Occupational-health laboratories send us dust samples for free-silica analysis, and their preparation in hot acid ties up a technician all day. We need an automatic sample workstation: a benchtop XYZ laboratory gantry robot in a closed cabinet that doses, stirs and filters.

1. Ten samples a batch, unattended once loaded.
2. Each sample takes 15 mL of pyrophosphoric acid, made in the machine from bottled 85 % phosphoric acid, and is stirred at 245 to 250 °C. This acid sets when cold.
3. It uses the laboratories' glassware: 50 mL beakers, 46 mm across and 56 high, and 68 mm funnels of 60 degrees, 112 long with 8 mm stems. The residue is weighed, so no paper may tear: at most 12 kPa of suction.
4. It stands on a bench 850 mm deep, open behind, under a shelf at 720 mm. Opened for loading, it may be 1,000 mm wide and reach 400 mm into the aisle.
5. Mass at most 70 kg, for the bench.
6. The head carries 1 kg and returns to a taught place within 0.5 mm.
7. Supply 230 V, rated input 1,800 W.
8. Fumes leave through the laboratory's 100 mm hose. Heating and motion must stop if the cabinet is opened or extraction fails.
9. One litre spilt anywhere must stay inside, away from mains parts.
10. It is run from our sealed 10.4-inch panel computer, 268 x 186 mm, at the front.
11. We build 100 a year. Aim for 8,000 euros each in parts and labour, and 15,000 euros of tooling in all. We are a small instrument builder working mainly in sheet metal. We can't pay for hard moulds, and two fitters do all the assembly.

---

**Three rooms in one box**

Hot acid, pumps and mains should not share a space. I put the chamber at the left and front, a pump bay at the right, and the mains parts, except the heaters and their leads, behind a full-width bulkhead. The cabinet is 750 mm wide and 640 high. The exhaust spigot ends 613.5 + 38 + 105 = 757 mm behind the front face, and it leaves at the back because the shelf rules out a top outlet.

One door across the front would swing about 710 mm into the aisle. Two doors hinged at the outer edges reach 343 mm, so I take two.

**Moving the head**

The funnels stand in two rows of five at 75 mm pitch, so Y needs 4 x 75 = 300 mm. From the acid dish at the left to the rinse cups at the right takes 446 mm; X gets 450. The rod's end must pass the beaker rims at 228 mm and reach 133 mm in the cups. With its top at 258, Z gets 125 mm.

A bridge running on rails at both ends would be stiffer. It needs a second guided end at the front, close behind the screen, and more rails to align. At 8,000 euros I choose a cantilever arm on one rear beam.

The arm is 50 x 12 mm aluminium. I estimate 2.8 kg for lift, head and payload, or 27 N. At the tool axis, 403 mm out, the bare arm would sag FL³/3EI = 27 x 403³ / (3 x 69,000 x 6,800) = 1.3 mm. A 3 mm gusset screwed along its side leaves 179 mm free, and that stretch sags about 0.1 mm. The steady part of the sag is taught out.

The arm's own weight brings the moment at the root to about 15 N m. Two MGN15 rails 60 mm apart take it as 250 N on each block.

- **X:** about 4.8 kg at 2.5 m/s² needs 12 N plus seal and chain drag. The NEMA 23 stepper on a 20-tooth GT2 pulley is rated here at 50 N.
- **Y:** 2.8 kg needs 7 N plus drag; the NEMA 17 gives 30 N.
- **Z:** 1.4 kg weighs 14 N; the Tr8 x 2 screw is rated at 50 N. Its lead angle is about 5 degrees, too shallow to run back on a plastic nut, so there is no brake.

Servos with encoders would notice a lost step, but they cost more on every axis. A full step on the belts is 40/200 = 0.2 mm, so steppers with home sensors suit the 0.5 mm target.

**Acid that can't go through a hose**

Pyrophosphoric acid would set in a cold line, and a heated line is one more thing to block. So a syringe pump sends only the 85 % stock and water to the head. The stock is boiled down in a 300 mL dish on a 300 W hot plate, and the head carries each dose in a 27 mL PTFE pipette. The transfer pump moves only air.

Stirrer, wash nozzle, transfer tip and thermometer share one axis, so each sample is served by one rod. It is solid PTFE, 11 mm thick and 95 long. When it stands on a beaker's floor, its joint to the steel shaft is 40 mm above the rim, clear of the acid. Glass would bear more heat but could break on landing. Two 1 mm jets rinse the wall: 2.4 mL/s through 1.57 mm² gives 1.5 m/s.

Glass heights vary, so the tool holder floats 6 mm on two shoulder screws. Its spring, at 0.26 N/mm, adds 1.3 to 2.9 N to the holder's weight.

**Heating and filtering**

An aluminium heating block would spread heat well, but hot phosphoric acid eats it. I use ten 60 W radiant coils, one under each beaker, below a one-piece quartz hob. Its skirt stands 3 mm clear of the insulating dish, so spills drip past the heater. With the hot plate and the 200 W supply, the load is 1,100 W.

If all funnels shared one vacuum, the first to run dry would let in air and stop the rest. Each stem therefore has its own socket and tube to a ten-port selector valve, and a relief valve opens at 10 kPa.

**Fumes and spills**

The fan draws through ten low slots behind the vessels, 4,020 mm² in all. At an estimated 90 m³/h the air moves at 6.2 m/s, whose dynamic pressure alone is 0.5 x 1.2 x 6.2² = 23 Pa. The airflow switch makes at 20 Pa. It lies in series with both door switches and the contactor's coil, which cuts heaters, motors and pumps. The fans run on. A stop button lies in the same series: without it, the operator could cut the head's power only by opening a door on hot glass or reaching for the mains switch at the back. It latches, and turning it free must start nothing: the controller has to wait for a new start on the screen.

The deck is a stainless tray with welded corners, coated with PTFE. Stations stand on weld studs, so their fastenings don't pierce it. It holds 530 x 440 x 10 mm = 2.3 L, or about 1.9 L round the stations. Hoses to the outside cross the mains room inside a closed box.

**Shells and sheet for a hundred a year**

Injection moulds for a hood this wide would swallow the tooling money. Hood and plinth are vacuum-formed ABS, with 1 degree of draft and screw lugs cemented in. The hood leans 15 degrees to face the operator and carries the computer behind a routed bezel, with the red stop button to the right of it.

Most of the cabinet's other walls are laser-cut sheet, many of them folded, which needs no tools of its own. The side frames are steel; the wrap cover is 1.5 mm aluminium. It weighs about 3.7 kg, against 10.7 in steel. The 8 mm aluminium base plate is a closed floor. Gantry parts are milled with shoulders that square the rails. The odd ducts are printed in PETG, and the trays under the pumps are milled from PP. Motors, rails, pumps, valves, heaters and glassware are bought.

**Leads, assembly and service**

Leads and tubes reach the head through two energy chains, 40 and 30 mm wide inside, with a lane for each line.

Posts, bulkhead and electrics go on the base plate first, then the baffle, the left frame, the deck with its stations, and the pump bay. The beam is built aside, with arm and drives, and stands on a dowel in each post while it is screwed. The lift follows, then the right frame, doors, plinth and hood. The wrap cover slides on from behind, and the rear and side panels close it. Stations are nutted from above and come out through the doors. The X motor comes out through a window in the bulkhead.

**Check against the brief**

1. Ten samples: met, with ten places for beakers and funnels. An unattended run is to be tested.
2. Dose and temperature: one dose fits the pipette. Ten take 150 mL, boiled down from about 225 mL of stock; the 215 mL noted in the program must rise to that, and a little more for what stays in the dish. Holding 245 to 250 °C is to be tested: one relay feeds all ten coils, and if the beakers spread further, each coil needs its own. PTFE serves to about 260 °C, so the margin is thin, and the rod must keep off hotter glass.
3. Glassware: met, with 47.5 mm holes for the beakers, and funnels at 75 mm pitch that reach 7 mm into their sockets. Suction: the valve opens at 10 kPa of the 12 allowed; its overshoot is to be tested.
4. Space: met at 757 of 850 deep, 640 of 720 high, 866 of 1,000 wide with the doors open, and 343 of 400 into the aisle.
5. Mass: I estimate 55 of the 70 kg, and it may pass 60 once everything is counted. To be weighed.
6. Payload: met, with 14 N on a Z drive rated at 50. Return within 0.5 mm: to be tested.
7. Supply: met, with 1,100 W of the 1,800.
8. Hose: met, with a 99 mm spigot. The interlock is to be tested; the airflow switch has little margin, so the slots must shrink if the measured flow falls short.
9. Spill: met on the deck, with 1.9 L. The gaps round it, 8 to 14 mm at the front, baffle and left, and over 100 beside the baffle, let acid past, and need lips that shed onto it. Missed in the pump bay, where tray and sump hold about 0.14 and 0.2 L and rely on leak sensors to stop the pumps. One tray under the whole bay must hold the litre; how the bay's walls stand in it has to be worked out. Missed too in the closed box at the back, which lets a leak weep outside, where it shows. The box must drain forward into that tray instead.
10. Computer: the 268 x 186 mm case fits. A 4:3 screen is 158 mm high, though, and the bezel's window 153: it must be routed higher.
11. Cost: not costed. Parts, forming tools and the two fitters' hours have to be priced. Formed shells, folded sheet, the single beam and plain steppers serve it.

Some weak spots stay open. The outer funnels use all of Y's travel, so teaching can't shift outward there: they must stand closer. Lost steps show only at the next homing, so each sample must start with one. An empty beaker place lets its coil shine out, and needs a steel lid.

One more is graver. The hob stays hot after the doors open, so each door needs a lock that holds without power and releases only when hob, dish and beakers are cool enough to touch; tests must set that point, and unloading will have to wait for it. How the lock's bolt and catch fit between door and frame has to be worked out.

**Hot glass and stray acid**

The model that follows has no door locks, no tray under the whole bay, no forward drain in the box and no lips round the deck yet. All four hold up its release: without them a hand can reach hot glass, and spilt acid can leave the bay or the cabinet.

design.py (build123d, millimetres) builds the pieces and their assembly, and ends with product, the parts list, where each made piece names the folder of its shop programs. Its other words: bodies: what moves as one, the first standing still; joins: how the copies of a body hold; joints: a tree, each at 0 in the pose drawn; stops: copies that meet at the end of a range; loops: pins that close a linkage; couples: gears, screws, belts and cables; springs: their two ends; cables: drawn only; order: each copy with the way it comes from, and how far; show: about six seconds of the product at work; along: threaded on before the wire is fixed; yearly: how many are made in a year; spec: the ratings, loads, sizes and flows of such a product; drives: what moves each axis; tools: tool points with their payload; unit: two parts of one bought reducer or screw. Part 1 of 5:

FILE: design.py
"""Benchtop sample workstation: an XYZ head doses, stirs and filters ten samples inside a closed cabinet."""

import functools
import itertools
import math
import re

from build123d import *


RIGHT, LEFT, BACK, FRONT, UP, DOWN = (1, 0, 0), (-1, 0, 0), (0, 1, 0), (0, -1, 0), (0, 0, 1), (0, 0, -1)
SIDES = (1, -1)


def row(first, pitch, count):
    return [first + k * pitch for k in range(count)]


def pair(middle, distance):
    return [middle - distance / 2, middle + distance / 2]


def grid(xs, ys, zs):
    """Every point that the three values, or lists of values, make."""
    return list(itertools.product(*(v if isinstance(v, (list, tuple)) else [v] for v in (xs, ys, zs))))


def placed(place, points):
    """The points of a placed piece in the frame that place is given in."""
    return [tuple((place * Pos(p)).position) for p in points]


def shifted(points, way, distance):
    return [tuple(Vector(p) + Vector(way) * distance) for p in points]


# ---- Cabinet
WIDTH, DEPTH, BOTTOM, TOP = 750, 730, 10, 640
HALF = WIDTH / 2
SILL, LIP, CREASE, LEAN = 90, 377, 410, 15  # top of the plinth, foot of the hood, its crease and its lean
R_TOP, R_LOW, R_EDGE, R_LEDGE = 60, 20, 10, 4
SEAM, SEAM_GAP = 80, 0.5  # hood and plinth meet the wrap cover here
WALL, DRAFT = 2.8, 1  # of the shells as formed
SHEET = 1.5
GLUE = 0.1
PANEL_Y, PANEL_Z, PANEL_W, PANEL_H, PANEL_GAP = 370, 273, 476, 454, 1
PANEL_LAP, PANEL_PITCH = 15, 228
PANEL_HOLES = [*grid(0, pair(0, PANEL_W - PANEL_LAP), pair(0, PANEL_PITCH)), *grid(0, 0, pair(0, PANEL_H - PANEL_LAP))]
WRAP_NOSE, WRAP_RETURN = 42, 50

# ---- Screen, in the plane of the hood's slope
SCREEN_X, SCREEN_UP = -104, 117
SCREEN_W, SCREEN_H, BEVEL = 215, 153, 7.5
BEZEL_W, BEZEL_H, BEZEL_R, BEZEL_GAP = 268, 206, 16, 2
BEZEL_T, BEZEL_FLANGE = 10, (292, 220)
SCREEN_HOLES = grid(pair(0, 254), pair(0, 140), -BEZEL_T)
GASKET_T, GASKET_GAP, GASKET_W = 1.5, 1, 8
SLOPE = Plane((0, 0, CREASE), x_dir=RIGHT, z_dir=(0, -math.cos(math.radians(LEAN)), math.sin(math.radians(LEAN))))
SCREEN = SLOPE.location * Pos(SCREEN_X, SCREEN_UP)
STOP_AT, STOP_D, STOP_SLEEVE, STOP_L, STOP_BLOCK, STOP_RING = (374, 33), 22, 12, 36, 15, (60, 1)  # the stop button, from the screen's middle; its terminal block passes the hole
STOP = SCREEN * Pos(*STOP_AT)

# ---- Doors
DOOR_Y, DOOR_T, DOOR_H, DOOR_EDGE, DOOR_R, DOOR_SWING = 15, 10, 282, 374, 8, 100
DOOR_Z = (SILL + LIP) / 2
HANDLE_GAP, HANDLE_W, HANDLE_R = 2, 34, 4
GRIP_X, GRIP_W, GRIP_H, GRIP_DEPTH, GRIP_BEVEL = 16, 16, 140, 7, 1
GRIP_LIP, GRIP_UNDERCUT = 3, 3  # the fingertips hook behind the lip
DOOR_W = DOOR_EDGE - HANDLE_GAP - HANDLE_W
FRAME_Y, FRAME_H, FRAME_T, OPENING_W, OPENING_Z = 31, 283, 2, 704, (104, 360)
CHEEK_Y, CHEEK_X = 55, 248
PIVOT_X, PIVOT_Y, PIVOT_D = 365, 20, 4
HINGE_W, HINGE_H, HINGE_NOSE, HINGE_SPAN, HINGE_STUDS = 12, 30, 6, 286, (13, 24)
WASHER_T, NOTCH_W = 0.8, 18
NOTCH_Z = HINGE_SPAN / 2 - HINGE_NOSE - WASHER_T
HANDLE_SCREWS, HANDLE_GRIP, MAGNETS = pair(0, 220), 10, pair(0, 266)
MAGNET_D, MAGNET_L, MAGNET_CAP_D, MAGNET_GAP = 8, 8, 10, 1.5  # a nylon cap keeps each magnet off the steel frame, so that it pulls about 5 N
MAGNET_SEAT = DOOR_Y + DOOR_T + MAGNET_L + MAGNET_GAP - FRAME_Y
SWITCH_X, SWITCH_Z, SWITCH_HOLES = 60, 365, grid(pair(0, 20), 12, 0)
DOORS = [Pos(0, 0, DOOR_Z) * Rot(0, turn, 0) for turn in (0, 180)]
HINGES = [Pos(x, PIVOT_Y, DOOR_Z) * Rot(0, turn, 0) * Pos(0, 0, -HINGE_SPAN / 2) for x in (PIVOT_X, -PIVOT_X) for turn in (0, 180)]
STUD_ZS = [DOOR_Z + s * (HINGE_SPAN / 2 - z) for s in SIDES for z in HINGE_STUDS]

# ---- Door stays: each door's link slides in a rail between the lower hinges, and stops it at the groove's end
STAY_ARM, STAY_Y, STAY_L, STAY_W, STAY_T, STAY_GAP = 100, 32, 170, 12, 4, 0.8
STAY_RAIL_L, STAY_RAIL_Y, STAY_RAIL_Z, STAY_RAIL_W, STAY_RAIL_T = 2 * PIVOT_X - HINGE_W, 44.5, 95, 20, 10
STAY_RAIL_SCREWS = grid(0, pair(STAY_RAIL_Y, 10), STAY_RAIL_Z + 3.5)
SLIDER_D, SLIDER_PLAY, SLIDER_DEPTH = 7, 0.3, 4  # the head of an M4 cap screw
EYE_L, EYE_W, EYE_PLAY, BUSH_D, BUSH_L = 50, 14, 0.2, 6, 12
STAY_Z = STAY_RAIL_Z + STAY_RAIL_T + STAY_GAP


def slider_x(swing):
    """Where the right stay's slider stands with the door so far open."""
    pin = Vector(-STAY_ARM, STAY_Y - PIVOT_Y).rotate(Axis.Z, swing) + Vector(PIVOT_X, PIVOT_Y)
    return pin.X - math.sqrt(STAY_L ** 2 - (STAY_RAIL_Y - pin.Y) ** 2)


STAY_PINS = [Vector(s * (PIVOT_X - STAY_ARM), STAY_Y, STAY_Z) for s in SIDES]
SLIDERS = [Vector(s * slider_x(0), STAY_RAIL_Y, STAY_Z) for s in SIDES]
STAYS = [Location(Plane(pin, x_dir=slider - pin, z_dir=UP)) for pin, slider in zip(STAY_PINS, SLIDERS)]

# ---- Chassis
BASE_T, BASE_HALF, BASE_Y = 8, 353, (82, 724)
UNDER = BOTTOM + SHEET
FLOOR = UNDER + BASE_T
FEET = grid(pair(0, 560), (140, 670), UNDER)
EDGE_X = 346
WRAP_SCREWS = grid(pair(0, 2 * EDGE_X), (160, 400, 650), BOTTOM)
FRAME_X, FRAME_TOP, FRAME_FLANGE, FRAME_FOOT, FRAME_FOOT_R = HALF - SHEET - 0.3, 578, 26, 35, 8
FRAME_SCREW_YS = (110, 300, 490, 690)
LUG_X, LUG_ZS, LUG_DEPTH, LUG_H = 360, (58, 405, 555), 20, 30
ROOF_BOW_T, ROOF_BOW_X, ROOF_BOW_Z, ROOF_BOW_FLANGE = 2, (340, 369), (490, 607, TOP - SHEET - 0.3), 20
ROOF_BOW_SCREWS = grid([s * LUG_X for s in SIDES], SEAM + SHEET, (500, 528))
REAR_Y, REAR_GAP, REAR_SCREW_ZS = DEPTH - SHEET, 0.5, row(70, 160, 4)
BULKHEAD_Y, BULKHEAD_FLANGE, BULKHEAD_FOOT = 612, 12, 30
BEHIND = BULKHEAD_Y + SHEET
BULKHEAD_SCREWS = grid(row(-270, 180, 4), BULKHEAD_Y + 20, FLOOR + SHEET)
PURGE_VENTS = grid(row(-280, 80, 6), BEHIND, row(576, 12, 4))  # clean air enters the chamber above the gantry
BAY_X, BAY_Y, BAY_TOP, BAY_FRONT, BAY_FOOT = 176, (70, 505), 285, (124, 372), 26
BAY_TAIL = (555, 225)  # y and z to which the wall runs on behind the deck
BAY_SCREWS = grid(BAY_X + 16, (120, 290, 470), FLOOR + SHEET)
PUMP_PANEL_X, PUMP_PANEL_Y, PUMP_PANEL_TOP = 291.5, 150, 320
PUMP_PANEL_SCREWS = grid(PUMP_PANEL_X - 16, (168, 280, 570), FLOOR + SHEET)
PUMP_PANEL_TIES = grid(PUMP_PANEL_X - 16, BEHIND, (130, 190))

# ---- Chamber
BAFFLE_X, BAFFLE_Y, BAFFLE_Z, BAFFLE_T, BAFFLE_EAR = (-318, 105), 516, (FLOOR + 1, 322), 2, 24
FUME_SLOTS, FUME_SLOT_SIZE = grid(row(-180, 60, 5), BAFFLE_Y, row(186, 14, 2)), (52, 8)  # behind the vessels, just under their rims; the suction behind them makes the airflow switch
BAFFLE_SCREWS = grid((BAFFLE_X[0] + 15, BAFFLE_X[1] - 15), BEHIND, (80, 290))
STRIP_X, STRIP_Z, STRIP_L, STRIP_H, STRIP_T = -55, 302, 312, 32, 4
STRIP_HOLES = grid(row(-144, 32, 10), 0, -4)
STRIP = Pos(STRIP_X, BAFFLE_Y - STRIP_T, STRIP_Z)
DECK, DECK_X, DECK_Y, DECK_RIM = 94, (-358, 175), (62, 505), 11.5
PILLAR_D, PILLAR_L = 16, DECK - SHEET - FLOOR
PILLARS = [(-270, 92), (-22, 92), (140, 92), (-290, 230), (-22, 285), (-230, 478), (-22, 478), (140, 478)]
FOOT_W = 16  # the feet of the racks and covers on the deck
CORNER_W = 2 * SHEET + 1  # a square post is welded into each corner of the deck
DECK_CORNERS = grid(*([low + CORNER_W / 2, high - CORNER_W / 2] for low, high in (DECK_X, DECK_Y)), DECK - SHEET)
STUD_FLANGE, SEAT_FLANGE, STUD_HOLE, BONDED_T = (5.5, 0.8), (9, 1), 6.5, 1  # weld studs M4 to ISO 13918, those with a wide flange to seat on, and bonded seals
FUNNEL_AT, FUNNEL_PITCH, FUNNEL_D, FUNNEL_RIM, STEM_D, FUNNEL_L = (-129, 262), 75, 68, 224, 8, 112
FUNNELS = grid(pair(0, FUNNEL_PITCH), row(-2 * FUNNEL_PITCH, FUNNEL_PITCH, 5), 0)
RACK_W, RACK_L, RACK_H, RACK_HOLE = 158, 374, 104, 38
RACK_STUDS = grid(pair(0, RACK_W + FOOT_W), pair(0, 330), SHEET)
FILTER = Pos(*FUNNEL_AT, DECK)
MANIFOLD_W, MANIFOLD_L, MANIFOLD_H = 100, 326, 25
SLEEVE_D, SLEEVE_L, SOCKET_DEPTH = 12, 8, 20
MANIFOLD_STUDS = grid(0, pair(0, 3 * FUNNEL_PITCH), MANIFOLD_H)
MANIFOLD_PORTS = [((math.copysign(MANIFOLD_W / 2, x), y, 8), RIGHT if x > 0 else LEFT) for x, y, _ in FUNNELS]
PORT_D, PORT_L, FITTING_L = 5, 6, 12  # every tube fitting and hose tail screws into an M5 port
BEAKER_AT, BEAKER_PITCH, BEAKER_D, BEAKER_H, BEAKER_RIM, BEAKER_FLARE, GLASS = (70, 256), (58, 60), 46, 56, 228, 4, 1.5
BEAKER_FLOOR = BEAKER_RIM - BEAKER_H + GLASS
BEAKERS = grid(pair(0, BEAKER_PITCH[0]), row(-2 * BEAKER_PITCH[1], BEAKER_PITCH[1], 5), 0)
HEATER = Pos(*BEAKER_AT, DECK)
COVER_W, COVER_L, COVER_H = 126, 316, 98
COVER_FEET, COVER_STUDS = (-50, 150), grid(pair(0, COVER_W + FOOT_W), (-35, 135), SHEET)  # the feet end behind the cups
COVER_WINDOW, COVER_WINDOW_Z = (100, 12), 85  # both ends are open between the hob and the cover's top
SPACER_H, TRAY_W, TRAY_L, TRAY_SKIRT = 35, 104, 294, 12
HOB_W, HOB_L, HOB_T, HOB_WALL, HOB_SKIRT = 120, 310, 4, 3, 14
HOB_Z, TRAY_Z = BEAKER_RIM - BEAKER_H - HOB_T - DECK, SEAT_FLANGE[1] + SPACER_H
COIL_D, RIBBON_T, TERMINAL_D = 38, 3, 18  # a coil of 60 W under each beaker, which shades it from the cover
DISH_W, DISH_L, DISH_FLOOR, DISH_FEET, DISH_TOP = 108, 298, 18, 5, HOB_Z - TRAY_Z - SHEET
SPACERS, ELEMENT_SCREWS, DRIVER_D = grid(pair(0, 80), pair(0, 3 * BEAKER_PITCH[1]), 0), grid(pair(0, 70), pair(0, 264), 0), 10
CUTOUT_AT, HOB_SENSOR, HOB_SENSOR_D, SENSOR_REACH, CUTOUT_HOLES = BEAKERS[1], BEAKERS[7], 4, 12, grid(pair(0, 24), 0, 0)  # each stem rises through a coil
TRAY_LUGS = [*shifted([HOB_SENSOR], FRONT, SENSOR_REACH), (-38, 30, 0)]  # the sensor's and the earth's
TRAY_TAPS = [*placed(Pos(CUTOUT_AT), CUTOUT_HOLES), *TRAY_LUGS]
ACID = Pos(-297, 377, DECK)
ACID_W, ACID_L, ACID_H = 114, 214, 86
ACID_STUDS = grid(pair(0, 60), pair(0, ACID_L + FOOT_W), SHEET)
VESSEL_Y, VESSEL_D, VESSEL_H = -37, 95, 55  # a crystallising dish of 300 mL, DIN 12338
PLATE_D, PLATE_H, PLATE_BASE, PLATE_BOX = 90, HOB_Z + HOB_T, (100, 2), 12  # the vessel's floor is level with the beakers', in reach of the probe
PLATE_STUDS = [(s * 41, s * 41, PLATE_BASE[1]) for s in SIDES]
HOT_PLATE = ACID * Pos(0, VESSEL_Y)
RINSE = Pos(154, 143, DECK)
CUP_D, CUP_BORE, CUP_RIM, CUP_RIM_D, CUP_RIM_H, CUP_BODY = 24, 20, 182, 26, 3, 55
CUP_L, CUP_DEPTH, CUP_CONE, CUP_STEM_D, DRAIN_D = 85, 52, 3, 12, 6
CUP_OUTLET, CUP_OUTLET_D = (0, CUP_STEM_D / 2, 10), 2  # passes less than the rinse pump gives, so the cup fills while that runs
CUPS = [(s * 7, s * 15, CUP_RIM - CUP_L - DECK) for s in (-1, 1)]  # the first and the last rinse
CUP_TROUGH_W, CUP_TROUGH_L, CUP_TROUGH_H, BASIN, BASIN_FLOOR = 36, 88, 29, (30, 60), 11
CUP_TROUGH_STUDS, CUP_TROUGH_PORT = [(s * 8, s * 37, CUP_TROUGH_H) for s in SIDES], (-5, CUP_TROUGH_L / 2, BASIN_FLOOR + 3)
LEAK_AT = (40, 450, DECK)
RIGHT_POST_X, RIGHT_POST_T, POST_STEPS = 128, 30, (158, 316)  # its foot ends and its head begins at these heights
POST_FOOT, POST_SHAFT, POST_HEAD = (-8, 38), (-8, 27), (-22, 22)

# ---- Standard faces of the gantry
NEMA17 = dict(side=42.3, length=40, holes=31, pilot=22, shaft=5, reach=24)
NEMA23 = dict(side=57, length=56, holes=47.14, pilot=38.1, shaft=6.35, reach=24)
MGN15H = dict(rail=(15, 10), pitch=40, sunk=4.5, height=16, under=4, block=(58.8, 32), holes=(25, 25), thread=4)
MGN12C = dict(rail=(12, 8), pitch=25, sunk=4.5, height=13, under=3, block=(34.7, 27), holes=(15, 20), thread=3.5)
MGN9H = dict(rail=(9, 6.5), pitch=20, sunk=3.5, height=10, under=2, block=(39.9, 20), holes=(16, 15), thread=3)
PULLEY_TEETH, BELT_PITCH, PULLEY_R, BELT_T, PULLEY_HUB = 20, 2, 6.1, 0.9, 7.5  # GT2
LEAD, SCREW_D, NUT_HOLES = 2, 8, 16  # Tr8 x 2 with its flange nut
SENSOR_HOLES = grid(pair(0, 19), 0, 0)  # slotted light sensor
SEAT, OVERRUN, BUFFER_D = 1, 3, 8  # depth of the rail seats; the buffers stand OVERRUN past each limit
Z_OVERRUN = 1  # but the lower Z buffer only so far: it stops the slide before the gears reach the foot
X_BUFFER_H, Y_BUFFER_H, Z_BUFFER_H = 14, 12, 9  # each stands higher than its rail, and lower than its block
X_TRAVEL, Y_TRAVEL, Z_TRAVEL, SYRINGE_TRAVEL = 450, 300, 125, 60
CHAIN_R, CHAIN_H, CHAIN_SIDE, CHAIN_FLOOR, CHAIN_END_L = 38, 15, 3.5, 2, 22  # energy chains 10 high inside, and their end brackets


def buffers(first, travel, length):
    """Where the two buffers stand for a carriage of that length whose middle runs from first."""
    return pair(first + travel / 2, travel + length + 2 * OVERRUN + BUFFER_D)


# ---- X axis
X_PARK = -238
BEAM_X, BEAM_Y, BEAM_Z, BEAM_T = (-336, 302), 540, (337, 485), 12
X_RAIL_ZS, X_RAIL_L, X_RAIL_HOLES = (364, 424), 514, 13
X_MIDDLE, X_HOME_Z = X_PARK + X_TRAVEL / 2, sum(X_RAIL_ZS) / 2
X_BELT_W, X_BELT_Y, X_BELT_Z, X_IDLER, X_MOTOR = 9, 533, 455, -312, 272
POST_TOP, POST_SCREW_ZS = 455, (345, 394, 443)
LEFT_POST = (-328, 12, BULKHEAD_Y - BEAM_Y - BEAM_T)  # middle x, width, depth
LEFT_POST_FEET, RIGHT_POST_FEET = grid(0, (10, 30, 50), 0), grid(pair(sum(POST_FOOT) / 2, 24), (7, 23), 0)
LEFT_POST_TIES = (300, 430)
LEDGE_D, LEDGE_DEPTH = 4, 8  # the beam stands on a dowel in each post
LEDGE = (0, 0, BEAM_Z[0] - LEDGE_D / 2 - FLOOR)
POSTS = [Pos(x, BEAM_Y + BEAM_T, FLOOR) for x in (LEFT_POST[0], RIGHT_POST_X)]
BEAM = Pos(0, BEAM_Y, 0)
SHELF_X, SHELF_T, SHELF_SCREWS = (0, 270), 3, grid((35, 135, 235), BEAM_Y + BEAM_T / 2, BEAM_Z[1])

# ---- Arm and Y axis, about the foot of the X carriage
CARRIAGE_T, ARM_Z = 10, 332
ARM = Pos(X_PARK, BEAM_Y + SEAT - MGN15H["height"] - CARRIAGE_T, ARM_Z)
ARM_W, ARM_T, ARM_L = 50, 12, 424
ARM_SIDE_HOLES = grid(ARM_W / 2, row(-404, 60, 6), ARM_T / 2)
ARM_SCREWS = grid((-20, 0, 20), CARRIAGE_T / 2, 0)
CARRIAGE_X, CARRIAGE_FOOT, CARRIAGE_TOP = (-35, 25), ARM_T - 2, 110  # its foot stands in a step of the arm, whose shoulder squares Y to X
VANE_X, VANE_T, VANE_H = (-1, 11), 2, 10  # darkens the X home sensor from home to well past the buffer
X_BLOCK_SCREWS = [(x, 0, z - ARM_Z + dz) for z in X_RAIL_ZS for x, _, dz in grid(pair(0, MGN15H["holes"][0]), 0, pair(0, MGN15H["holes"][1]))]
ANCHOR_T, ANCHOR_W = X_BELT_Z - PULLEY_R - BELT_T - ARM_Z - CARRIAGE_TOP, 23
ANCHOR_SCREWS = grid((-29, 19), CARRIAGE_T / 2, CARRIAGE_TOP + ANCHOR_T)
CLAMP_L, CLAMP_W, CLAMP_T, CLAMP_LAND, CLAMP_HEEL, CLAMP_HOLES = 28, 20, 4, 10, 3, grid(pair(0, 16), 14, 0)
CLAMP_GROOVES, GROOVE_W, GROOVE_DEPTH = 13, 1, 0.8
X_CLAMP = Pos(-5, ANCHOR_W, CARRIAGE_TOP + ANCHOR_T + BELT_T) * Rot(0, 0, 180)
Y_PARK, Y_RAIL_X, Y_RAIL_L, Y_RAIL_HOLES, Y_BLOCKS = -53, -19, 375, 15, pair(0, 36)
Y_MIDDLE = Y_PARK - Y_TRAVEL / 2
Y_BELT_W, Y_BELT_X, Y_BELT_Z, Y_IDLER, Y_MOTOR = 6, 5, 17, -411, -30
TENSION, NUT_POCKET = 4, 9  # travel of the idlers in their slots
Y_HOME = (-17, 0, 29)
MOUNT_X, MOUNT_L, MOUNT_TOP, MOUNT_T, LEG_W, LEG_L = (-16, ARM_W / 2), 42, 39, 4, 10, 22  # the Y motor stands over the arm, and the carriage runs in under it
MOUNT_SCREWS, PULLEY_ROOM = grid(MOUNT_X[1] - LEG_W / 2, pair(Y_MOTOR, 12), 0), 18
GUSSET_WINDOW = (40, 43)  # clears the Y motor's side
GUSSET_T, GUSSET_TOE, TROUGH_Y, TROUGH_Z, TROUGH_W, MAST_Y, MAST_Z, MAST_W = 3, -234, (-364, -88), 53, 58, (40, 90), BEAM_Z[1] + SHELF_T + 2 * CHAIN_R - ARM_Z, 30
GUSSET_SCREWS = [*ARM_SIDE_HOLES[3:], *grid(ARM_W / 2, CARRIAGE_T / 2, [z - ARM_Z for z in X_RAIL_ZS])]
Y_CARRIAGE = ARM * Pos(Y_RAIL_X, Y_PARK, ARM_T - SEAT + MGN12C["height"])
Y_CARRIAGE_X, Y_CARRIAGE_L, Y_CARRIAGE_T, JAW_T, JAW_H = (-16, Y_BELT_X - PULLEY_R - BELT_T - Y_RAIL_X), 72, 8, 3, 11
Y_CARRIAGE_TAPER = 3.5  # its rear end passes the pulley's hub
Y_BLOCK_SCREWS = [(x, y + dy, Y_CARRIAGE_T) for y in Y_BLOCKS for x, dy, _ in grid(pair(0, MGN12C["holes"][1]), pair(0, MGN12C["holes"][0]), 0)]
Y_CLAMP = Location(Plane((Y_CARRIAGE_X[1] + BELT_T, -9, -JAW_H), x_dir=BACK, z_dir=RIGHT))
Y_FLAG = (Y_HOME[0] - Y_RAIL_X, Y_CARRIAGE_L / 2, Y_HOME[2] - ARM_T + SEAT - MGN12C["height"])

# ---- Lift and head, about the lift plate's lower front corner
LIFT_T, LIFT_W, LIFT_H, LIFT_DROP = 8, 75, 218, 34
LIFT = Y_CARRIAGE * Pos(Y_CARRIAGE_X[0] + SEAT - LIFT_T, -Y_CARRIAGE_L / 2, -LIFT_DROP)
LIFT_SCREWS = grid(0, (36, 67.5), LIFT_DROP + Y_CARRIAGE_T / 2)
Z_PARK, Z_RAIL_Y, Z_RAIL_L, Z_RAIL_HOLES = 168, 15, 168, 8
Z_STROKE = Z_TRAVEL - OVERRUN + Z_OVERRUN  # the part of the travel that lies OVERRUN from both buffers
Z_MIDDLE = Z_PARK - Z_STROKE / 2
Z_SEAT = (Z_RAIL_Y - MGN9H["rail"][0] / 2, Z_RAIL_Y + MGN9H["rail"][0] / 2 + 2)
LIFT_GROOVE = (LIFT_DROP - 0.3, LIFT_DROP + Y_CARRIAGE_T)
SPINDLE, TOOL_AXIS = (-23, 50), (-5, -14)
END_T, END_YS = 8, (15, 60)  # motor bracket and foot, and their screws in the plate's edges
BRACKET_X, ANVIL_D = -46, 13  # the press's anvil reaches the bearing's inner ring through the foot
SLIDE_X, SLIDE_Y, SLIDE_H = (-39, SEAT - MGN9H["height"]), (3, 63), 24
SLIDE_TOP, SLIDE_FOOT = Z_PARK + SLIDE_H / 2, Z_PARK - SLIDE_H / 2
Z_BLOCK_SCREWS = grid(SLIDE_X[0], pair(Z_RAIL_Y, MGN9H["holes"][1]), pair(Z_PARK, MGN9H["holes"][0]))
NUT_SCREWS = [(SPINDLE[0] + NUT_HOLES / 2 * math.cos(math.radians(a)), SPINDLE[1] + NUT_HOLES / 2 * math.sin(math.radians(a)), SLIDE_TOP) for a in row(45, 90, 4)]
SHROUD_T, SHROUD_X, SHROUD_Y, CLOSER_TOP, CLOSER_TAB = 1, -55, (-36, LIFT_W), 138, (10, 66, 100)  # its inner faces; the tab's end and its two edges
SHROUD_REAR_SCREWS, SHROUD_SIDE_SCREWS = grid(LIFT_T / 2, LIFT_W, (175, 205)), grid(SHROUD_X, (30, 62), -END_T / 2)
CLOSER_SCREWS = grid(LIFT_T, 5, (72, 94))
SPINDLE_L, COUPLING_Z = 200, 191
HEAD_BRACKET_Y, HEAD_BRACKET_Z, HEAD_BRACKET_W, HEAD_BRACKET_T = (0, 31), (103, ARM_Z + TROUGH_Z + 2 * CHAIN_R - LIFT.position.Z), 57, 3
HEAD_BRACKET_SCREWS = grid(LIFT_T, pair(Z_RAIL_Y, 19), 112)
DOSING_AT, DOSING_D, DOSING_BORE, DOSING_L, FERRULE_L, TIP_UNION_L = (-21, -31), 4, 2, 21, 10, 24  # the dosing tip stands in the foot, and its union on it
DOSING_SCREW = (DOSING_AT[0], SHROUD_Y[0], -END_T / 2)

# ---- Tool holder, at the top of Z. It hangs from the slide on two shoulder screws, and rises against a spring when the probe lands on a floor
TIP_RISE, TIP_FLOAT, GUIDE_D, GUIDE_PLAY, GUIDE_THREAD = 1.5, 6, 5, 0.05, 8
GUIDE_L, TONGUE_TOP = SLIDE_H + TIP_FLOAT, SLIDE_FOOT - TIP_FLOAT
HOLDER_W, HOLDER_H, HOLDER_FLOOR, TONGUE_X, TONGUE_END, TONGUE_T = 24, 24, 2, (SLIDE_X[0], -10), 23, 10
HOLDER_X, HOLDER_Y, HOLDER_Z = (SLIDE_X[0], TOOL_AXIS[0] + HOLDER_W / 2), pair(TOOL_AXIS[1], HOLDER_W), TONGUE_TOP - TONGUE_T
HOLDER_TOP = HOLDER_Z + HOLDER_H
SPRING_D, SPRING_WIRE, SPRING_COILS, SPRING_FREE, SPRING_L = 8, 0.5, 5, 16, 11  # presses the holder down with 1.3 to 2.9 N
SPRING_AT, SPRING_CUP, SPRING_SEAT = (-24, Z_RAIL_Y), 8.5, 4
GUIDES = grid(pair(SPRING_AT[0], 18), Z_RAIL_Y, SLIDE_TOP)
FLOATING_GUIDE, FIXED_GUIDE = GUIDES
GUIDE_BUSH_D, GUIDE_BUSH_L = 7, 5  # ISO 3547; one lies flush in each end of the fixed guide's bore
GUIDE_SLOT, GUIDE_SLOT_DEPTH, GUIDE_RELIEF_D = (6, GUIDE_D + GUIDE_PLAY), 8, 6.5  # the floating guide only keeps the holder from turning, so the two can't bind
SHAFT_BUSH_D, SHAFT_BUSH_L, SHAFT_BUSH_FLANGE, END_PLAY = 12, 6, (16, 1), 0.3
MODULE, TEETH, PRESSURE_ANGLE, BACKLASH, GEAR_T, GEAR_Z = 0.8, 25, 20, 0.1, 4, HOLDER_Z - 12  # the stirrer turns as fast as its motor
PINION_HUB, WHEEL_HUB, HUB_SCREW_Z = (14, 10), (17, HOLDER_Z - SHAFT_BUSH_FLANGE[1] - END_PLAY - GEAR_Z), 7  # diameter, and height with the teeth
MOTOR_AXIS, MOTOR_SHAFT_D = (TOOL_AXIS[0] - MODULE * TEETH, TOOL_AXIS[1]), 3
RING_H, CLIP_ROOM, SEAL_SIZE, GALLERY_D, NECK_D, NECK_L = 26, (17, 5), (16, 4), 12, 10, 8  # the wash ring's bore, from below
RING_PORT, RING_WEEP, RING_SCREWS = (-HOLDER_W / 2, 0, 13.5), (0, -HOLDER_W / 2, 2.5), [(s * 8.5, s * 8.5, RING_H) for s in SIDES]
PIPETTE_D, PIPETTE_L, PIPETTE_TOP, PIPETTE_PORT = 24, 97, 101, (0, 8.5, 103)  # holds 27 mL; a draw is 22
PIPETTE_Z, PROBE_GLAND_L = HOLDER_TOP + RING_H, 8

# ---- Probe: one rod, of solid PTFE up to the joint with its steel shaft
SHAFT_D, ROD_D, ROD_L, ROD_END, ROD_BEVEL = 10, 11, 95, -64, 0.6
Z_DROP = 65  # the slide stands so far below the top of Z
HEAD = LIFT * Pos(0, 0, -Z_DROP)
# The transfer tip stands still inside it, round the Pt100. Rinse water comes down outside the tip, and leaves by two jets that sweep a vessel's wall
SHAFT_L, SHAFT_BORE, SPIGOT_D, SPIGOT_L, RELIEF_D, RELIEF_W = 145, 6.2, 9, 20, 8, 1.5  # the stirrer turns only clockwise, seen from above, which tightens the rod on its thread
SHAFT_Z, CLIP_D, CLIP_T, CLIP_PLAY = ROD_END + ROD_L, 8, 1, 0.05  # groove for DIN 6799 8
CLIP_Z = HOLDER_TOP + SHAFT_BUSH_FLANGE[1] - SHAFT_Z
ROD_BORE, ROD_THROAT, THROAT_L, JET_D, JET_Z, FORK_W, FORK_H = 6, 5.2, 34, 1, 38, 6, 8  # its forked end stirs
ROD_THREAD = SPIGOT_L + 1.5
TIP_D, TIP_BORE, TIP_SLANT, TIP_Z = 5, 4, 10, ROD_END + 0.5
TIP_L = PIPETTE_Z - NECK_L + FERRULE_L - TIP_Z
PROBE_D, PROBE_L, PROBE_HEAD = 1.5, 360, 6  # the Pt100 ends 3 over the rod's end

# ---- Energy chains, each from its fixed to its moving end
X_CHAIN_W, Y_CHAIN_W, X_LANES, Y_LANES, LANE = 40, 30, 9, 7, 4.2  # inner widths, and the leads and tubes side by side in them
X_CHAIN_Y = ARM.position.Y + sum(MAST_Y) / 2
X_CHAIN = [Pos(26, X_CHAIN_Y, BEAM_Z[1] + SHELF_T) * Rot(0, 0, 90), Pos(X_PARK + 44, X_CHAIN_Y, ARM_Z + MAST_Z) * Rot(0, 0, 90)]
Y_CHAIN = [ARM * Pos(-4, -184, TROUGH_Z), LIFT * Pos(38, Z_RAIL_Y, HEAD_BRACKET_Z[1])]
CHAIN_HOLES = grid(pair(0, 20), 0, 0)

# ---- Pump bay
SYRINGE = Location(Plane((PUMP_PANEL_X, 222, 177), x_dir=BACK, z_dir=RIGHT))
SYRINGE_BODY, SYRINGE_HOLES = (44, 228, 100), grid(pair(0, 56), pair(0, 210), 0)
VALVE_PORTS = [((15, 88, 20), RIGHT), ((-15, 88, 20), LEFT), ((0, 103, 20), BACK)]  # to the dosing tip, the water bottle and the stock bottle
PUMPS = [Location(Plane((PUMP_PANEL_X, y, 230), x_dir=BACK, z_dir=RIGHT)) for y in row(330, 85, 3)]
PUMP_HOLES, PUMP_PORTS = grid(pair(0, 62), 0, 0), grid(pair(0, 30), -30, 15)
SUMP_X, SUMP_Y, SUMP_H, SUMP_FLOOR, SUMP_KEEL, SUMP_STEP, ISLAND = (179, 288), (300, 510), 20, 10, (204, 264), 5, (40, 18)  # it reaches over the feet of both walls
SUMP, SUMP_LEAK = Pos(0, 0, FLOOR), (236, 470, SUMP_FLOOR)
VACUUM, VACUUM_HOLES = Pos(230, 380, FLOOR + SUMP_H), grid(0, pair(0, 100), 0)
SELECTOR, LIMITER = (Location(Plane((BAY_X + SHEET, y, z), x_dir=BACK, z_dir=RIGHT)) for y, z in ((472, 129), (415, 230)))  # each is reached through the pump panel; the limiter behind the middle pump
SELECTOR_HOLES, SELECTOR_WINDOW, LIMITER_HOLES, LIMITER_TAILS = grid(pair(0, 60), 0, 0), (78, 70), grid(0, pair(0, 32), 0), grid(pair(0, 42), 0, 13)
SELECTOR_D, SELECTOR_HEAD, SELECTOR_OUTLET = 44, 30, (0, 31, 13)
SELECTOR_PORTS = [(s * 16 * math.sin(math.radians(a)), 16 * math.cos(math.radians(a)), -SELECTOR_HEAD - 8) for s in SIDES for a in row(18, 36, 5)]
BAY_TRAY, BAY_TRAY_W, BAY_TRAY_L, BAY_TRAY_H, BAY_TRAY_FLOOR = Pos(314.5, 385, FLOOR), 43, 410, 20, 10
BAY_TRAY_SCREWS, BAY_LEAK = grid(0, pair(0, BAY_TRAY_L - 16), BAY_TRAY_H), (0, -45, BAY_TRAY_FLOOR)


# ---- Electrics, behind the bulkhead and in the rear panel
def on_bulkhead(x, z):
    return Location(Plane((x, BEHIND, z), x_dir=LEFT, z_dir=BACK))


def on_rear(x, z):
    return Location(Plane((x, DEPTH, z), x_dir=LEFT, z_dir=BACK))


FAN, FAN_SIDE, FAN_T, FAN_HOLES = on_bulkhead(-100, 230), 120, 38, grid(pair(0, 105), pair(0, 105), 0)  # 120 mm fan
DUCT_D, DUCT_L, DUCT_WALL, DUCT_FLANGE = 99, 105, 2.5, 5  # spigot for a 100 mm hose
SUPPLY, SUPPLY_SIZE, SUPPLY_HOLES = on_bulkhead(255, 440), (115, 215, 30), grid(pair(0, 50), pair(0, 150), 0)
CONTACTOR, CONTACTOR_HOLES = on_bulkhead(140, 250), [(-17.5, -25, 0), (17.5, 25, 0)]
RELAYS, RELAY_HOLES = [on_bulkhead(x, 250) for x in (195, 250)], grid(0, pair(0, 47.6), 0)
AIRFLOW, AIRFLOW_HOLES = on_bulkhead(-225, 270), grid(pair(0, 62), 0, 0)
BULKHEAD_UNITS = [(CONTACTOR, CONTACTOR_HOLES), *((relay, RELAY_HOLES) for relay in RELAYS), (AIRFLOW, AIRFLOW_HOLES)]
EARTHS = {name: Location(Plane(spot, x_dir=lead, z_dir=way)) for name, (spot, way, lead) in {  # z is the stud, x the way that its lead leaves
    "inlet": ((262, BEHIND, 185), BACK, DOWN), "to right": ((330, BEHIND, 240), BACK, DOWN),
    "to left": ((-330, BEHIND, 240), BACK, DOWN), "to wrap": ((250, BEHIND, 585), BACK, UP), "to base": ((-290, BEHIND, 110), BACK, DOWN),
    **{name: ((x, BEHIND, 180), BACK, DOWN) for name, x in zip(("to bank", "to plate", "to cover", "to rear"), row(282, 20, 4))},
    "Rear panel": ((300, REAR_Y, 180), FRONT, DOWN), "Right frame": ((FRAME_X - SHEET, 670, 240), LEFT, DOWN), "Left frame": ((SHEET - FRAME_X, 670, 240), RIGHT, DOWN),
    "Wrap cover": ((250, 690, TOP - SHEET), DOWN, FRONT), "Deck": ((140, 365, DECK - SHEET - SEAT_FLANGE[1]), DOWN, FRONT),
    "Heater cover": ((HEATER * Pos(22, COVER_L / 2 + SEAT_FLANGE[1], 62)).position, BACK, DOWN), "Acid cover": ((ACID * Pos(0, ACID_L / 2 - SHEET - SEAT_FLANGE[1], 66)).position, FRONT, DOWN)}.items()}
WELDED_EARTHS = ("Deck", "Heater cover", "Acid cover")  # stainless sheet is too hard for clinch studs
CLINCHED_EARTHS = [name for name in EARTHS if name not in WELDED_EARTHS]
BULKHEAD_EARTHS = [stud for stud in EARTHS.values() if stud.position.Y == BEHIND]
BASE_EARTHS = [Pos(x, y, FLOOR) * Rot(0, 0, -90) for x, y in ((-290, 700), (140, 365))]
BOARD_W, BOARD_H, BOARD_T, BOARD_R, STANDOFF = 160, 100, 1.6, 3, 10
BOARD_HOLES = [*grid(pair(0, BOARD_W - 10), pair(0, BOARD_H - 10), 0), *grid(0, pair(0, BOARD_H - 10), 0)]
MOTION, PROCESS = (on_bulkhead(x, 480) * Pos(0, 0, STANDOFF - SHEET) for x in (65, -195))
MOTION_PLUGS = {"X motor": (-55, 40), "Y motor": (-20, 40), "Z motor": (22, 40), "Motor supply": (55, 40), "Logic supply": (-60, -40), "Link": (-40, -40), "X home": (-18, -40), "Y home": (20, -40), "Z home": (40, -40)}
PROCESS_PLUGS = {"Supply": (-62, 40), "Motor supply": (-46, 40), "Stirrer": (-31, 40), "Vacuum pump": (-17, 40), "Exhaust fan": (14, 40), "Cooling fan": (27, 40), "Contactor": (40, 40), "Bank relay": (52, 40), "Plate relay": (64, 40),
                 "Probe": (-62, -40), "Bank sensor": (-47, -40), "Plate sensor": (-32, -40), "Leak sensor": (-17, -40), "Doors": (14, -40), "Link": (29, -40), "Screen": (45, -40), "Pumps": (62, -40)}
BIG_GROMMET, SMALL_GROMMET = 40, 22
HARNESS_HOLE, UPPER_HOLE, LOWER_HOLE, TUBE_HOLE = on_bulkhead(-65, 492), on_bulkhead(165, 385), on_bulkhead(215, 60), on_bulkhead(318, 75)
BULKHEAD_GROMMETS = [HARNESS_HOLE, UPPER_HOLE, LOWER_HOLE, TUBE_HOLE]
BAY_HOLE, PANEL_HOLE = (BAY_X + SHEET, 528, LOWER_HOLE.position.Z), (PUMP_PANEL_X, VACUUM.position.Y, 130)  # the mains leads pass the bay wall behind all wet joints
HOSE_HOLES = grid((BAY_X + SHEET, PUMP_PANEL_X), 275, 122)  # the waste hose passes both walls behind the syringe, over the deck's rim
GLAND_D, GLAND_H, GLAND_THREAD = 20, 14, 9  # M20 x 1.5; the glands stand higher than the deck's rim
DECK_GLANDS = [HEATER * Pos(0, 110, 0), ACID * Pos(0, 50, 0), Pos(LEAK_AT) * Pos(50, 0, 0)]
INLET, INLET_BODY, INLET_HOLES = on_rear(215, 150), (28, 48, 45), grid(pair(0, 38), 0, 0)  # IEC 60320 C14
DATA, DATA_BODY, DATA_HOLES = on_rear(-250, 150), (34, 16, 28), grid(pair(0, 46), 0, 0)
COOLER, COOLER_HOLES = on_rear(60, 570), grid(pair(0, 50), pair(0, 50), 0)  # 60 mm fan
WET_BOX, WET_BOX_SIZE, WET_BOX_WALL, WET_BOX_HOLES = on_bulkhead(304, 75), (84, 54, DEPTH - BEHIND), 3, grid((-30, 2), pair(0, 68), 0)
UNION_D, UNION_HOLES = 10, [*grid(pair(0, 36), -12, WET_BOX_SIZE[2]), *grid(row(-24, 24, 3), 12, WET_BOX_SIZE[2])]  # filtrate, waste, acid, rinse water, flush water
VENTS, VENT_SIZE = grid(row(-280, 80, 8), REAR_Y, row(360, 12, 4)), (60, 4)

PITCH = {1.6: 0.35, 3: 0.5, 4: 0.7, 5: 0.8, 6: 1, 9: 0.75, 10: 1.5}  # M9 is a fine thread
CLEAR = {1.6: 1.8, 3: 3.4, 4: 4.5, 5: 5.5, 6: 6.6}
HEAD_ROOM = {3: 6, 4: 8, 5: 10}
SUNK_HEAD = 11.2  # ISO 10642 M5
CLINCH_D, STUD_D = 4.2, 4  # holes for a clinch nut or standoff M3, and for a clinch stud M4
TIGHT, BEARING_TIGHT, SLIP = 0.03, 0.01, 0.02  # of a pressed dowel, a bearing and a pin that slides in


# ---- Features that the pieces share
def facing(points, way):
    """A place at each point, with z along way."""
    return [Location(Plane(p, z_dir=way)) for p in points]


def block(xs, ys, zs, mode=Mode.ADD):
    """A box between two x, two y and two z."""
    with Locations((sum(xs) / 2, sum(ys) / 2, sum(zs) / 2)):
        Box(*(abs(b - a) for a, b in (xs, ys, zs)), mode=mode)


def bosses(points, way, d, height, mode=Mode.ADD):
    with Locations(*facing(points, way)):
        Cylinder(d / 2, height, align=(Align.CENTER, Align.CENTER, Align.MIN), mode=mode)


def holes(points, way, d, depth):
    """Holes from points on a face that looks along way."""
    bosses(points, -Vector(way), d, depth, Mode.SUBTRACT)


def tapped(points, way, d, depth):
    """Blind threads, drilled three pitches deeper."""
    holes(points, way, d, depth)
    holes(points, way, d - PITCH[d], depth + 3 * PITCH[d])


def sunk(points, way, d, depth, head):
    """Counterbored holes for cap screws."""
    holes(points, way, CLEAR[d], depth)
    holes(points, way, HEAD_ROOM[d], head)


def lead_in(points, way, d, size=0.5):
    with Locations(*facing(points, way)):
        Cone(d / 2, d / 2 + size, size, align=(Align.CENTER, Align.CENTER, Align.MAX), mode=Mode.SUBTRACT)


def flange(a, b, out, up, height, t=SHEET, r=None, relief=True, wings=0):
    """Bends the edge a to b of a sheet that runs along out toward up. a and b lie on the outer mould line; wings widen the leg to close a corner."""
    r = r or t
    a, b, out, up, back = Vector(a), Vector(b), Vector(out), Vector(up), r + t
    if (b - a).dot(out.cross(up)) < 0:
        a, b = b, a
    length = (b - a).length

    def slab(u, v, w):
        return Solid.make_box(u[1] - u[0], v[1] - v[0], w[1] - w[0], Plane((u[0], v[0], w[0])))

    frame = Plane(a, x_dir=out, z_dir=b - a)
    cuts = [slab((-back, 0), (0, t), (0, length))]
    if relief:
        cuts += [slab((-back - 1, 0), (0, t), span) for span in ((-back - 1, 0), (length, length + back + 1))]
    add([frame * cut for cut in cuts], mode=Mode.SUBTRACT)
    tube = Solid.make_cylinder(back, length, Plane((-back, back, 0))) - Solid.make_cylinder(r, length, Plane((-back, back, 0)))
    add([frame * (tube & slab((-back, 0), (0, back), (0, length))), frame * slab((-t, 0), (back, height), (-wings, length + wings))])


def walls(xs, ys, z, up, height, t=SHEET, wings=SHEET + 0.8):
    """Four flanges round a floor whose outer face lies at z."""
    inset = 2 * t + 1
    for x, out in zip(xs, (LEFT, RIGHT)):
        flange((x, ys[0] + inset, z), (x, ys[1] - inset, z), out, up, height, t, wings=wings)
    for y, out in zip(ys, (FRONT, BACK)):
        flange((xs[0] + inset, y, z), (xs[1] - inset, y, z), out, up, height, t, wings=wings)


def cabinet_section(inset):
    """The cabinet as seen from the front, so far inside its skin."""
    with BuildSketch() as section:
        with Locations((0, (BOTTOM + TOP) / 2)):
            Rectangle(WIDTH - 2 * inset, TOP - BOTTOM - 2 * inset)
        fillet(section.vertices().group_by(Axis.Y)[-1], R_TOP - inset)
        fillet(section.vertices().group_by(Axis.Y)[0], R_LOW - inset)
    return section.sketch


def across_y(y):
    """The plane at y in which sketches are drawn as seen from the front; it extrudes forward."""
    return Plane.XZ.offset(-y)


# ---- Skin
@functools.cache
def front_body(upper, inset, past=-SEAM_GAP):
    """The solid of the hood or the plinth, so far inside its skin; it ends so far past the seam."""
    lean = math.tan(math.radians(DRAFT))
    with BuildPart() as body:
        extrude(across_y(SEAM + past) * cabinet_section(inset - past * lean), amount=SEAM + past - inset, taper=DRAFT)
        if upper:
            split(bisect_by=SLOPE.offset(-inset), keep=Keep.BOTTOM)
        front = [f for f in body.faces().filter_by(GeomType.PLANE) if f.normal_at().Y < -0.9]
        rim = [e for f in front for e in f.edges() if abs(e.center().X) > 1 or abs(e.center().Z - CREASE) > 100]
        fillet(rim, R_EDGE - inset)
        ledge = Plane((0, SEAM, LIP if upper else SILL), x_dir=RIGHT, z_dir=(0, lean, 1 if upper else -1))
        split(bisect_by=ledge.offset(inset))
        cut_face = body.faces().filter_by(GeomType.PLANE).sort_by(Axis.Z)[0 if upper else -1]
        fillet([e for e in cut_face.edges() if e.center().Y < SEAM - 1], R_LEDGE - inset)
    return body.part


def hood_opening():
    with BuildSketch(Plane(SCREEN)) as opening:
        RectangleRounded(BEZEL_W + 2 * BEZEL_GAP, BEZEL_H + 2 * BEZEL_GAP, BEZEL_R + BEZEL_GAP)
        with Locations(STOP_AT):
            Circle(STOP_D / 2 + 0.15)
    return opening.sketch


def make_hood():
    with BuildPart() as hood:
        add(front_body(True, 0))
        add(front_body(True, WALL), mode=Mode.SUBTRACT)
        extrude(hood_opening(), amount=WALL + 1, both=True, mode=Mode.SUBTRACT)
    return hood.part


def make_plinth():
    with BuildPart() as plinth:
        add(front_body(False, 0))
        add(front_body(False, WALL), mode=Mode.SUBTRACT)
    return plinth.part


def make_lug():
    """Cemented to a shell's side wall, whose draft it follows; z is the axis of its insert."""
    reach = HALF - WALL - GLUE - LUG_X
    with BuildPart() as lug:
        with BuildSketch(Plane.XZ):
            Polygon((-8, -LUG_DEPTH), (reach - LUG_DEPTH * math.tan(math.radians(DRAFT)), -LUG_DEPTH), (reach, 0), (-8, 0), align=None)
        extrude(amount=LUG_H / 2, both=True)
        holes([(0, 0, 0)], UP, 5, 10)
    return lug.part


def make_bezel():
    with BuildPart() as bezel:
        with BuildSketch(Plane.XY.offset(-BEZEL_T)):
            RectangleRounded(*BEZEL_FLANGE, BEZEL_R)
        extrude(amount=BEZEL_T - WALL - GLUE)
        with BuildSketch():
            RectangleRounded(BEZEL_W, BEZEL_H, BEZEL_R)
        extrude(amount=-BEZEL_T)
        with BuildSketch():
            RectangleRounded(SCREEN_W, SCREEN_H, 2)
        extrude(amount=-BEZEL_T, mode=Mode.SUBTRACT)
        chamfer(bezel.faces().sort_by(Axis.Z)[-1].inner_wires()[0].edges(), BEVEL)
        holes(SCREEN_HOLES, DOWN, 4, 6)
    return bezel.part


def make_screen_gasket():
    with BuildPart() as gasket:
        with BuildSketch():
            RectangleRounded(SCREEN_W + 2 + 2 * GASKET_W, SCREEN_H + 2 + 2 * GASKET_W, GASKET_W)
            RectangleRounded(SCREEN_W + 2, SCREEN_H + 2, 2, mode=Mode.SUBTRACT)
        extrude(amount=GASKET_T)
    return gasket.part


def make_wrap_cover():
    with BuildPart() as wrap:
        extrude(across_y(DEPTH) * (cabinet_section(0) - cabinet_section(SHEET)), amount=DEPTH - SEAM)
        block(pair(0, WIDTH - 2 * WRAP_RETURN), (SEAM, DEPTH), (BOTTOM, UNDER), Mode.SUBTRACT)
        for side in SIDES:
            skin = (side * HALF, side * (HALF - SHEET))
            block(skin, (WRAP_NOSE + 0.3, SEAM), (SILL + 0.3, LIP - 0.3))
            block(skin, pair(PANEL_Y, PANEL_W + 2 * PANEL_GAP), pair(PANEL_Z, PANEL_H + 2 * PANEL_GAP), Mode.SUBTRACT)
        holes(WRAP_SCREWS, DOWN, CLEAR[5], SHEET)
        holes([EARTHS["Wrap cover"].position], DOWN, STUD_D, SHEET)
    return wrap.part

def make_side_panel():
    with BuildPart() as panel:
        with BuildSketch(Plane.YZ):
            RectangleRounded(PANEL_W, PANEL_H, 1)
        extrude(amount=SHEET)
        holes(PANEL_HOLES, LEFT, 4, SHEET)
    return panel.part


def make_rear_panel():
    with BuildPart() as rear:
        extrude(across_y(DEPTH) * cabinet_section(SHEET + REAR_GAP), amount=SHEET)
        holes(grid(pair(0, 2 * LUG_X), DEPTH, REAR_SCREW_ZS), BACK, 4, SHEET)
        holes([(FAN.position.X, DEPTH, FAN.position.Z)], BACK, DUCT_D + 3, SHEET)
        holes(placed(INLET, INLET_HOLES), BACK, CLINCH_D, SHEET)
        holes([EARTHS["Rear panel"].position], FRONT, STUD_D, SHEET)
        holes(placed(DATA, DATA_HOLES) + placed(COOLER, COOLER_HOLES), BACK, CLEAR[3], SHEET)
        with BuildSketch(across_y(DEPTH)):
            for place, size in ((INLET, INLET_BODY), (DATA, DATA_BODY)):
                with Locations((place.position.X, place.position.Z)):
                    Rectangle(size[0] + 0.6, size[1] + 0.6)
            with Locations((WET_BOX.position.X, WET_BOX.position.Z)):
                RectangleRounded(WET_BOX_SIZE[0] + 2, WET_BOX_SIZE[1] + 2, 6)
            with Locations([(x, z) for x, _, z in VENTS]):
                SlotOverall(*VENT_SIZE)
            with Locations((COOLER.position.X, COOLER.position.Z)), GridLocations(0, 7, 1, 6):
                SlotOverall(42, VENT_SIZE[1])
        extrude(amount=SHEET, mode=Mode.SUBTRACT)
    return rear.part


# ---- Doors; the right one is drawn, and the left one is the same turned over
def make_door():
    inner = DOOR_EDGE - DOOR_W
    with BuildPart() as door:
        block((inner, DOOR_EDGE), (DOOR_Y, DOOR_Y + DOOR_T), pair(0, DOOR_H))
        fillet(door.edges().filter_by(Axis.Z).group_by(Axis.X)[-1].sort_by(Axis.Y)[0], DOOR_R)
        with BuildSketch(across_y(DOOR_Y + DOOR_T)):
            with Locations([(DOOR_EDGE, s * (NOTCH_Z + NOTCH_W)) for s in SIDES]):
                RectangleRounded(2 * NOTCH_W, 2 * NOTCH_W, 3)
        extrude(amount=DOOR_T, mode=Mode.SUBTRACT)
        for s in SIDES:
            holes([(PIVOT_X, PIVOT_Y, s * NOTCH_Z)], (0, 0, s), PIVOT_D + 0.2, 12)
        tapped(grid(inner, DOOR_Y + DOOR_T / 2, HANDLE_SCREWS), LEFT, 3, 12)
    return door.part


def make_handle_strip():
    with BuildPart() as strip:
        block((0, HANDLE_W), (0, DOOR_T), pair(0, DOOR_H))
        fillet(strip.edges().filter_by(Axis.Y).group_by(Axis.X)[0], HANDLE_R)
        with BuildSketch(Plane.XZ):
            with Locations((GRIP_X, 0)):
                SlotOverall(GRIP_H, GRIP_W, rotation=90)
        extrude(amount=-GRIP_DEPTH, mode=Mode.SUBTRACT)
        chamfer(strip.faces().sort_by(Axis.Y)[0].inner_wires()[0].edges(), GRIP_BEVEL)
        with BuildSketch(across_y(GRIP_DEPTH)):
            with Locations((GRIP_X, 0)):
                SlotOverall(GRIP_H + 2 * GRIP_UNDERCUT, GRIP_W + 2 * GRIP_UNDERCUT, rotation=90)
        extrude(amount=GRIP_DEPTH - GRIP_LIP, mode=Mode.SUBTRACT)
        sunk(grid(0, DOOR_T / 2, HANDLE_SCREWS), LEFT, 3, HANDLE_W, HANDLE_W - HANDLE_GRIP)
        holes(grid(HANDLE_W / 2, DOOR_T, MAGNETS), BACK, MAGNET_CAP_D + GLUE, MAGNET_SEAT)
    return strip.part


PIVOT_SCREW = (0, DOOR_Y - PIVOT_Y, HINGE_NOSE / 2)


def make_hinge_block():
    front, rear = FRAME_Y + FRAME_T - PIVOT_Y, CHEEK_Y - PIVOT_Y
    with BuildPart() as hinge:
        block(pair(0, HINGE_W), (DOOR_Y - PIVOT_Y, rear), (0, HINGE_NOSE))
        fillet(hinge.edges().filter_by(Axis.Z).group_by(Axis.Y)[0], 4)
        block(pair(0, HINGE_W), (front, rear), (0, HINGE_H))
        holes(grid(0, rear, HINGE_STUDS), BACK, CLEAR[3] + 0.2, rear - front)
        holes([(0, 0, 0)], DOWN, PIVOT_D + SLIP, HINGE_NOSE)
        holes([PIVOT_SCREW], FRONT, 3, PIVOT_Y - DOOR_Y)
        holes(placed(HINGES[0].inverse(), shifted(STAY_RAIL_SCREWS, RIGHT, PIVOT_X + HINGE_W / 2)), RIGHT, CLEAR[3], HINGE_W)
    return hinge.part


def stay_grooves():
    """Each runs from 2 mm past the shut door's slider to where the open door's meets its end."""
    inner, outer = slider_x(0) - 2, slider_x(DOOR_SWING) - SLIDER_PLAY / 2
    with BuildSketch(Plane.XY.offset(STAY_RAIL_T)) as grooves:
        with Locations([(s * (inner + outer) / 2, 0) for s in SIDES]):
            SlotCenterToCenter(outer - inner, SLIDER_D + SLIDER_PLAY)
    return grooves.sketch


def make_stay_rail():
    with BuildPart() as rail:
        block(pair(0, STAY_RAIL_L), pair(0, STAY_RAIL_W), (0, STAY_RAIL_T))
        extrude(stay_grooves(), amount=-SLIDER_DEPTH, mode=Mode.SUBTRACT)
        for s in SIDES:
            tapped([(s * STAY_RAIL_L / 2, y - STAY_RAIL_Y, z - STAY_RAIL_Z) for _, y, z in STAY_RAIL_SCREWS], (s, 0, 0), 3, 9)
    return rail.part


def make_stay():
    with BuildPart() as stay:
        with BuildSketch():
            with Locations((STAY_L / 2, 0)):
                SlotCenterToCenter(STAY_L, STAY_W)
        extrude(amount=STAY_T)
        holes(grid((0, STAY_L), 0, 0), DOWN, 4, STAY_T)
    return stay.part


def make_stay_eye():
    """Cemented to the door's inner face; z is the axis of the stay's bush."""
    face = DOOR_Y + DOOR_T - STAY_Y
    with BuildPart() as eye:
        block(pair(0, EYE_L), (face, face + EYE_W), (0, BUSH_L - EYE_PLAY))
        fillet(eye.edges().filter_by(Axis.Z).group_by(Axis.Y)[-1], 6)
        holes([(0, 0, 0)], DOWN, BUSH_D + EYE_PLAY, BUSH_L)
    return eye.part


def make_door_frame():
    face, reach = (FRAME_Y, FRAME_Y + FRAME_T), PIVOT_X - HINGE_W / 2 - 1
    post = pair(DOOR_Z, HINGE_SPAN - 2 * HINGE_NOSE - 1)
    with BuildPart() as frame:
        block(pair(0, WIDTH), face, post)
        block(pair(0, 2 * reach), face, pair(DOOR_Z, FRAME_H))
        block(pair(0, OPENING_W), face, OPENING_Z, Mode.SUBTRACT)
        for s in SIDES:
            flange((s * HALF, FRAME_Y, post[0]), (s * HALF, FRAME_Y, post[1]), (s, 0, 0), BACK, WRAP_NOSE - FRAME_Y, FRAME_T, relief=False)
            z = DOOR_Z + s * FRAME_H / 2
            flange((-reach, FRAME_Y, z), (reach, FRAME_Y, z), (0, 0, s), BACK, CHEEK_Y - FRAME_Y - 1, FRAME_T, relief=False)
        holes(grid(pair(0, 2 * PIVOT_X), FRAME_Y, STUD_ZS), FRONT, 3, FRAME_T)
        holes(grid(pair(0, 2 * SWITCH_X), FRAME_Y, SWITCH_Z), FRONT, 4, FRAME_T)
        for x in pair(0, 2 * SWITCH_X):
            holes(placed(Pos(x, FRAME_Y, DOOR_Z + FRAME_H / 2), SWITCH_HOLES), UP, CLEAR[3], FRAME_T)
    return frame.part


# ---- Chassis
def post_feet():
    return placed(POSTS[0], LEFT_POST_FEET) + placed(POSTS[1], RIGHT_POST_FEET)


def make_base_plate():
    """The closed floor of the chamber and of the mains compartment."""
    tapped_m4 = [*WRAP_SCREWS, *grid(pair(0, 2 * EDGE_X), FRAME_SCREW_YS, 0), *BULKHEAD_SCREWS, *BAY_SCREWS, *PUMP_PANEL_SCREWS, *placed(VACUUM, VACUUM_HOLES), *placed(BAY_TRAY, BAY_TRAY_SCREWS), *(lug.position for lug in BASE_EARTHS)]
    countersunk = [(p[0], p[1], UNDER) for p in PILLARS + post_feet()]
    with BuildPart() as base:
        with BuildSketch(Plane.XY.offset(UNDER)):
            with Locations((0, sum(BASE_Y) / 2)):
                RectangleRounded(2 * BASE_HALF, BASE_Y[1] - BASE_Y[0], 5)
        extrude(amount=BASE_T)
        holes([(x, y, FLOOR) for x, y, _ in tapped_m4], UP, 4, BASE_T)
        holes(FEET, DOWN, 6, BASE_T)
        holes(countersunk, DOWN, CLEAR[5], BASE_T)
        lead_in(countersunk, DOWN, CLEAR[5], (SUNK_HEAD - CLEAR[5]) / 2)
    return base.part


def make_right_frame():
    """The side wall of the chassis; its tongue at the height of the doors folds in as the cheek."""
    web, tongue = (FRAME_X - SHEET, FRAME_X), pair(DOOR_Z, FRAME_H)
    with BuildPart() as frame:
        block(web, (SEAM, REAR_Y), (FLOOR, FRAME_TOP))
        block(web, (CHEEK_Y, SEAM), tongue)
        block(web, pair(PANEL_Y, PANEL_W - 2 * PANEL_LAP), pair(PANEL_Z, PANEL_H - 2 * PANEL_LAP), Mode.SUBTRACT)
        corner = FRAME_FOOT_R + SHEET + 1
        flange((FRAME_X, SEAM + corner, FLOOR), (FRAME_X, REAR_Y - corner, FLOOR), DOWN, LEFT, FRAME_FOOT, r=FRAME_FOOT_R)
        flange((FRAME_X, CHEEK_Y, tongue[0]), (FRAME_X, CHEEK_Y, tongue[1]), FRONT, LEFT, FRAME_X - CHEEK_X, relief=False)
        for zs in ((FLOOR + corner + 4, tongue[0] - 4), (tongue[1] + 4, FRAME_TOP)):
            flange((FRAME_X, SEAM, zs[0]), (FRAME_X, SEAM, zs[1]), FRONT, LEFT, FRAME_FLANGE)
        flange((FRAME_X, REAR_Y, FLOOR + corner + 4), (FRAME_X, REAR_Y, FRAME_TOP), BACK, LEFT, FRAME_FLANGE)
        holes(placed(Pos(FRAME_X, PANEL_Y, PANEL_Z), PANEL_HOLES), RIGHT, CLINCH_D, SHEET)
        holes([EARTHS["Right frame"].position], LEFT, STUD_D, SHEET)
        holes(grid(EDGE_X, FRAME_SCREW_YS, FLOOR), DOWN, CLEAR[5], SHEET)
        holes(grid(PIVOT_X, CHEEK_Y, STUD_ZS), FRONT, CLEAR[3], SHEET)
        holes(grid(LUG_X, SEAM, LUG_ZS), FRONT, CLEAR[5], SHEET)
        holes(grid(LUG_X, REAR_Y, REAR_SCREW_ZS) + ROOF_BOW_SCREWS[:2], BACK, CLINCH_D, SHEET)
    return frame.part


def make_left_frame():
    with BuildPart() as frame:
        add(make_right_frame())
        mirror(about=Plane.YZ, mode=Mode.REPLACE)
    return frame.part
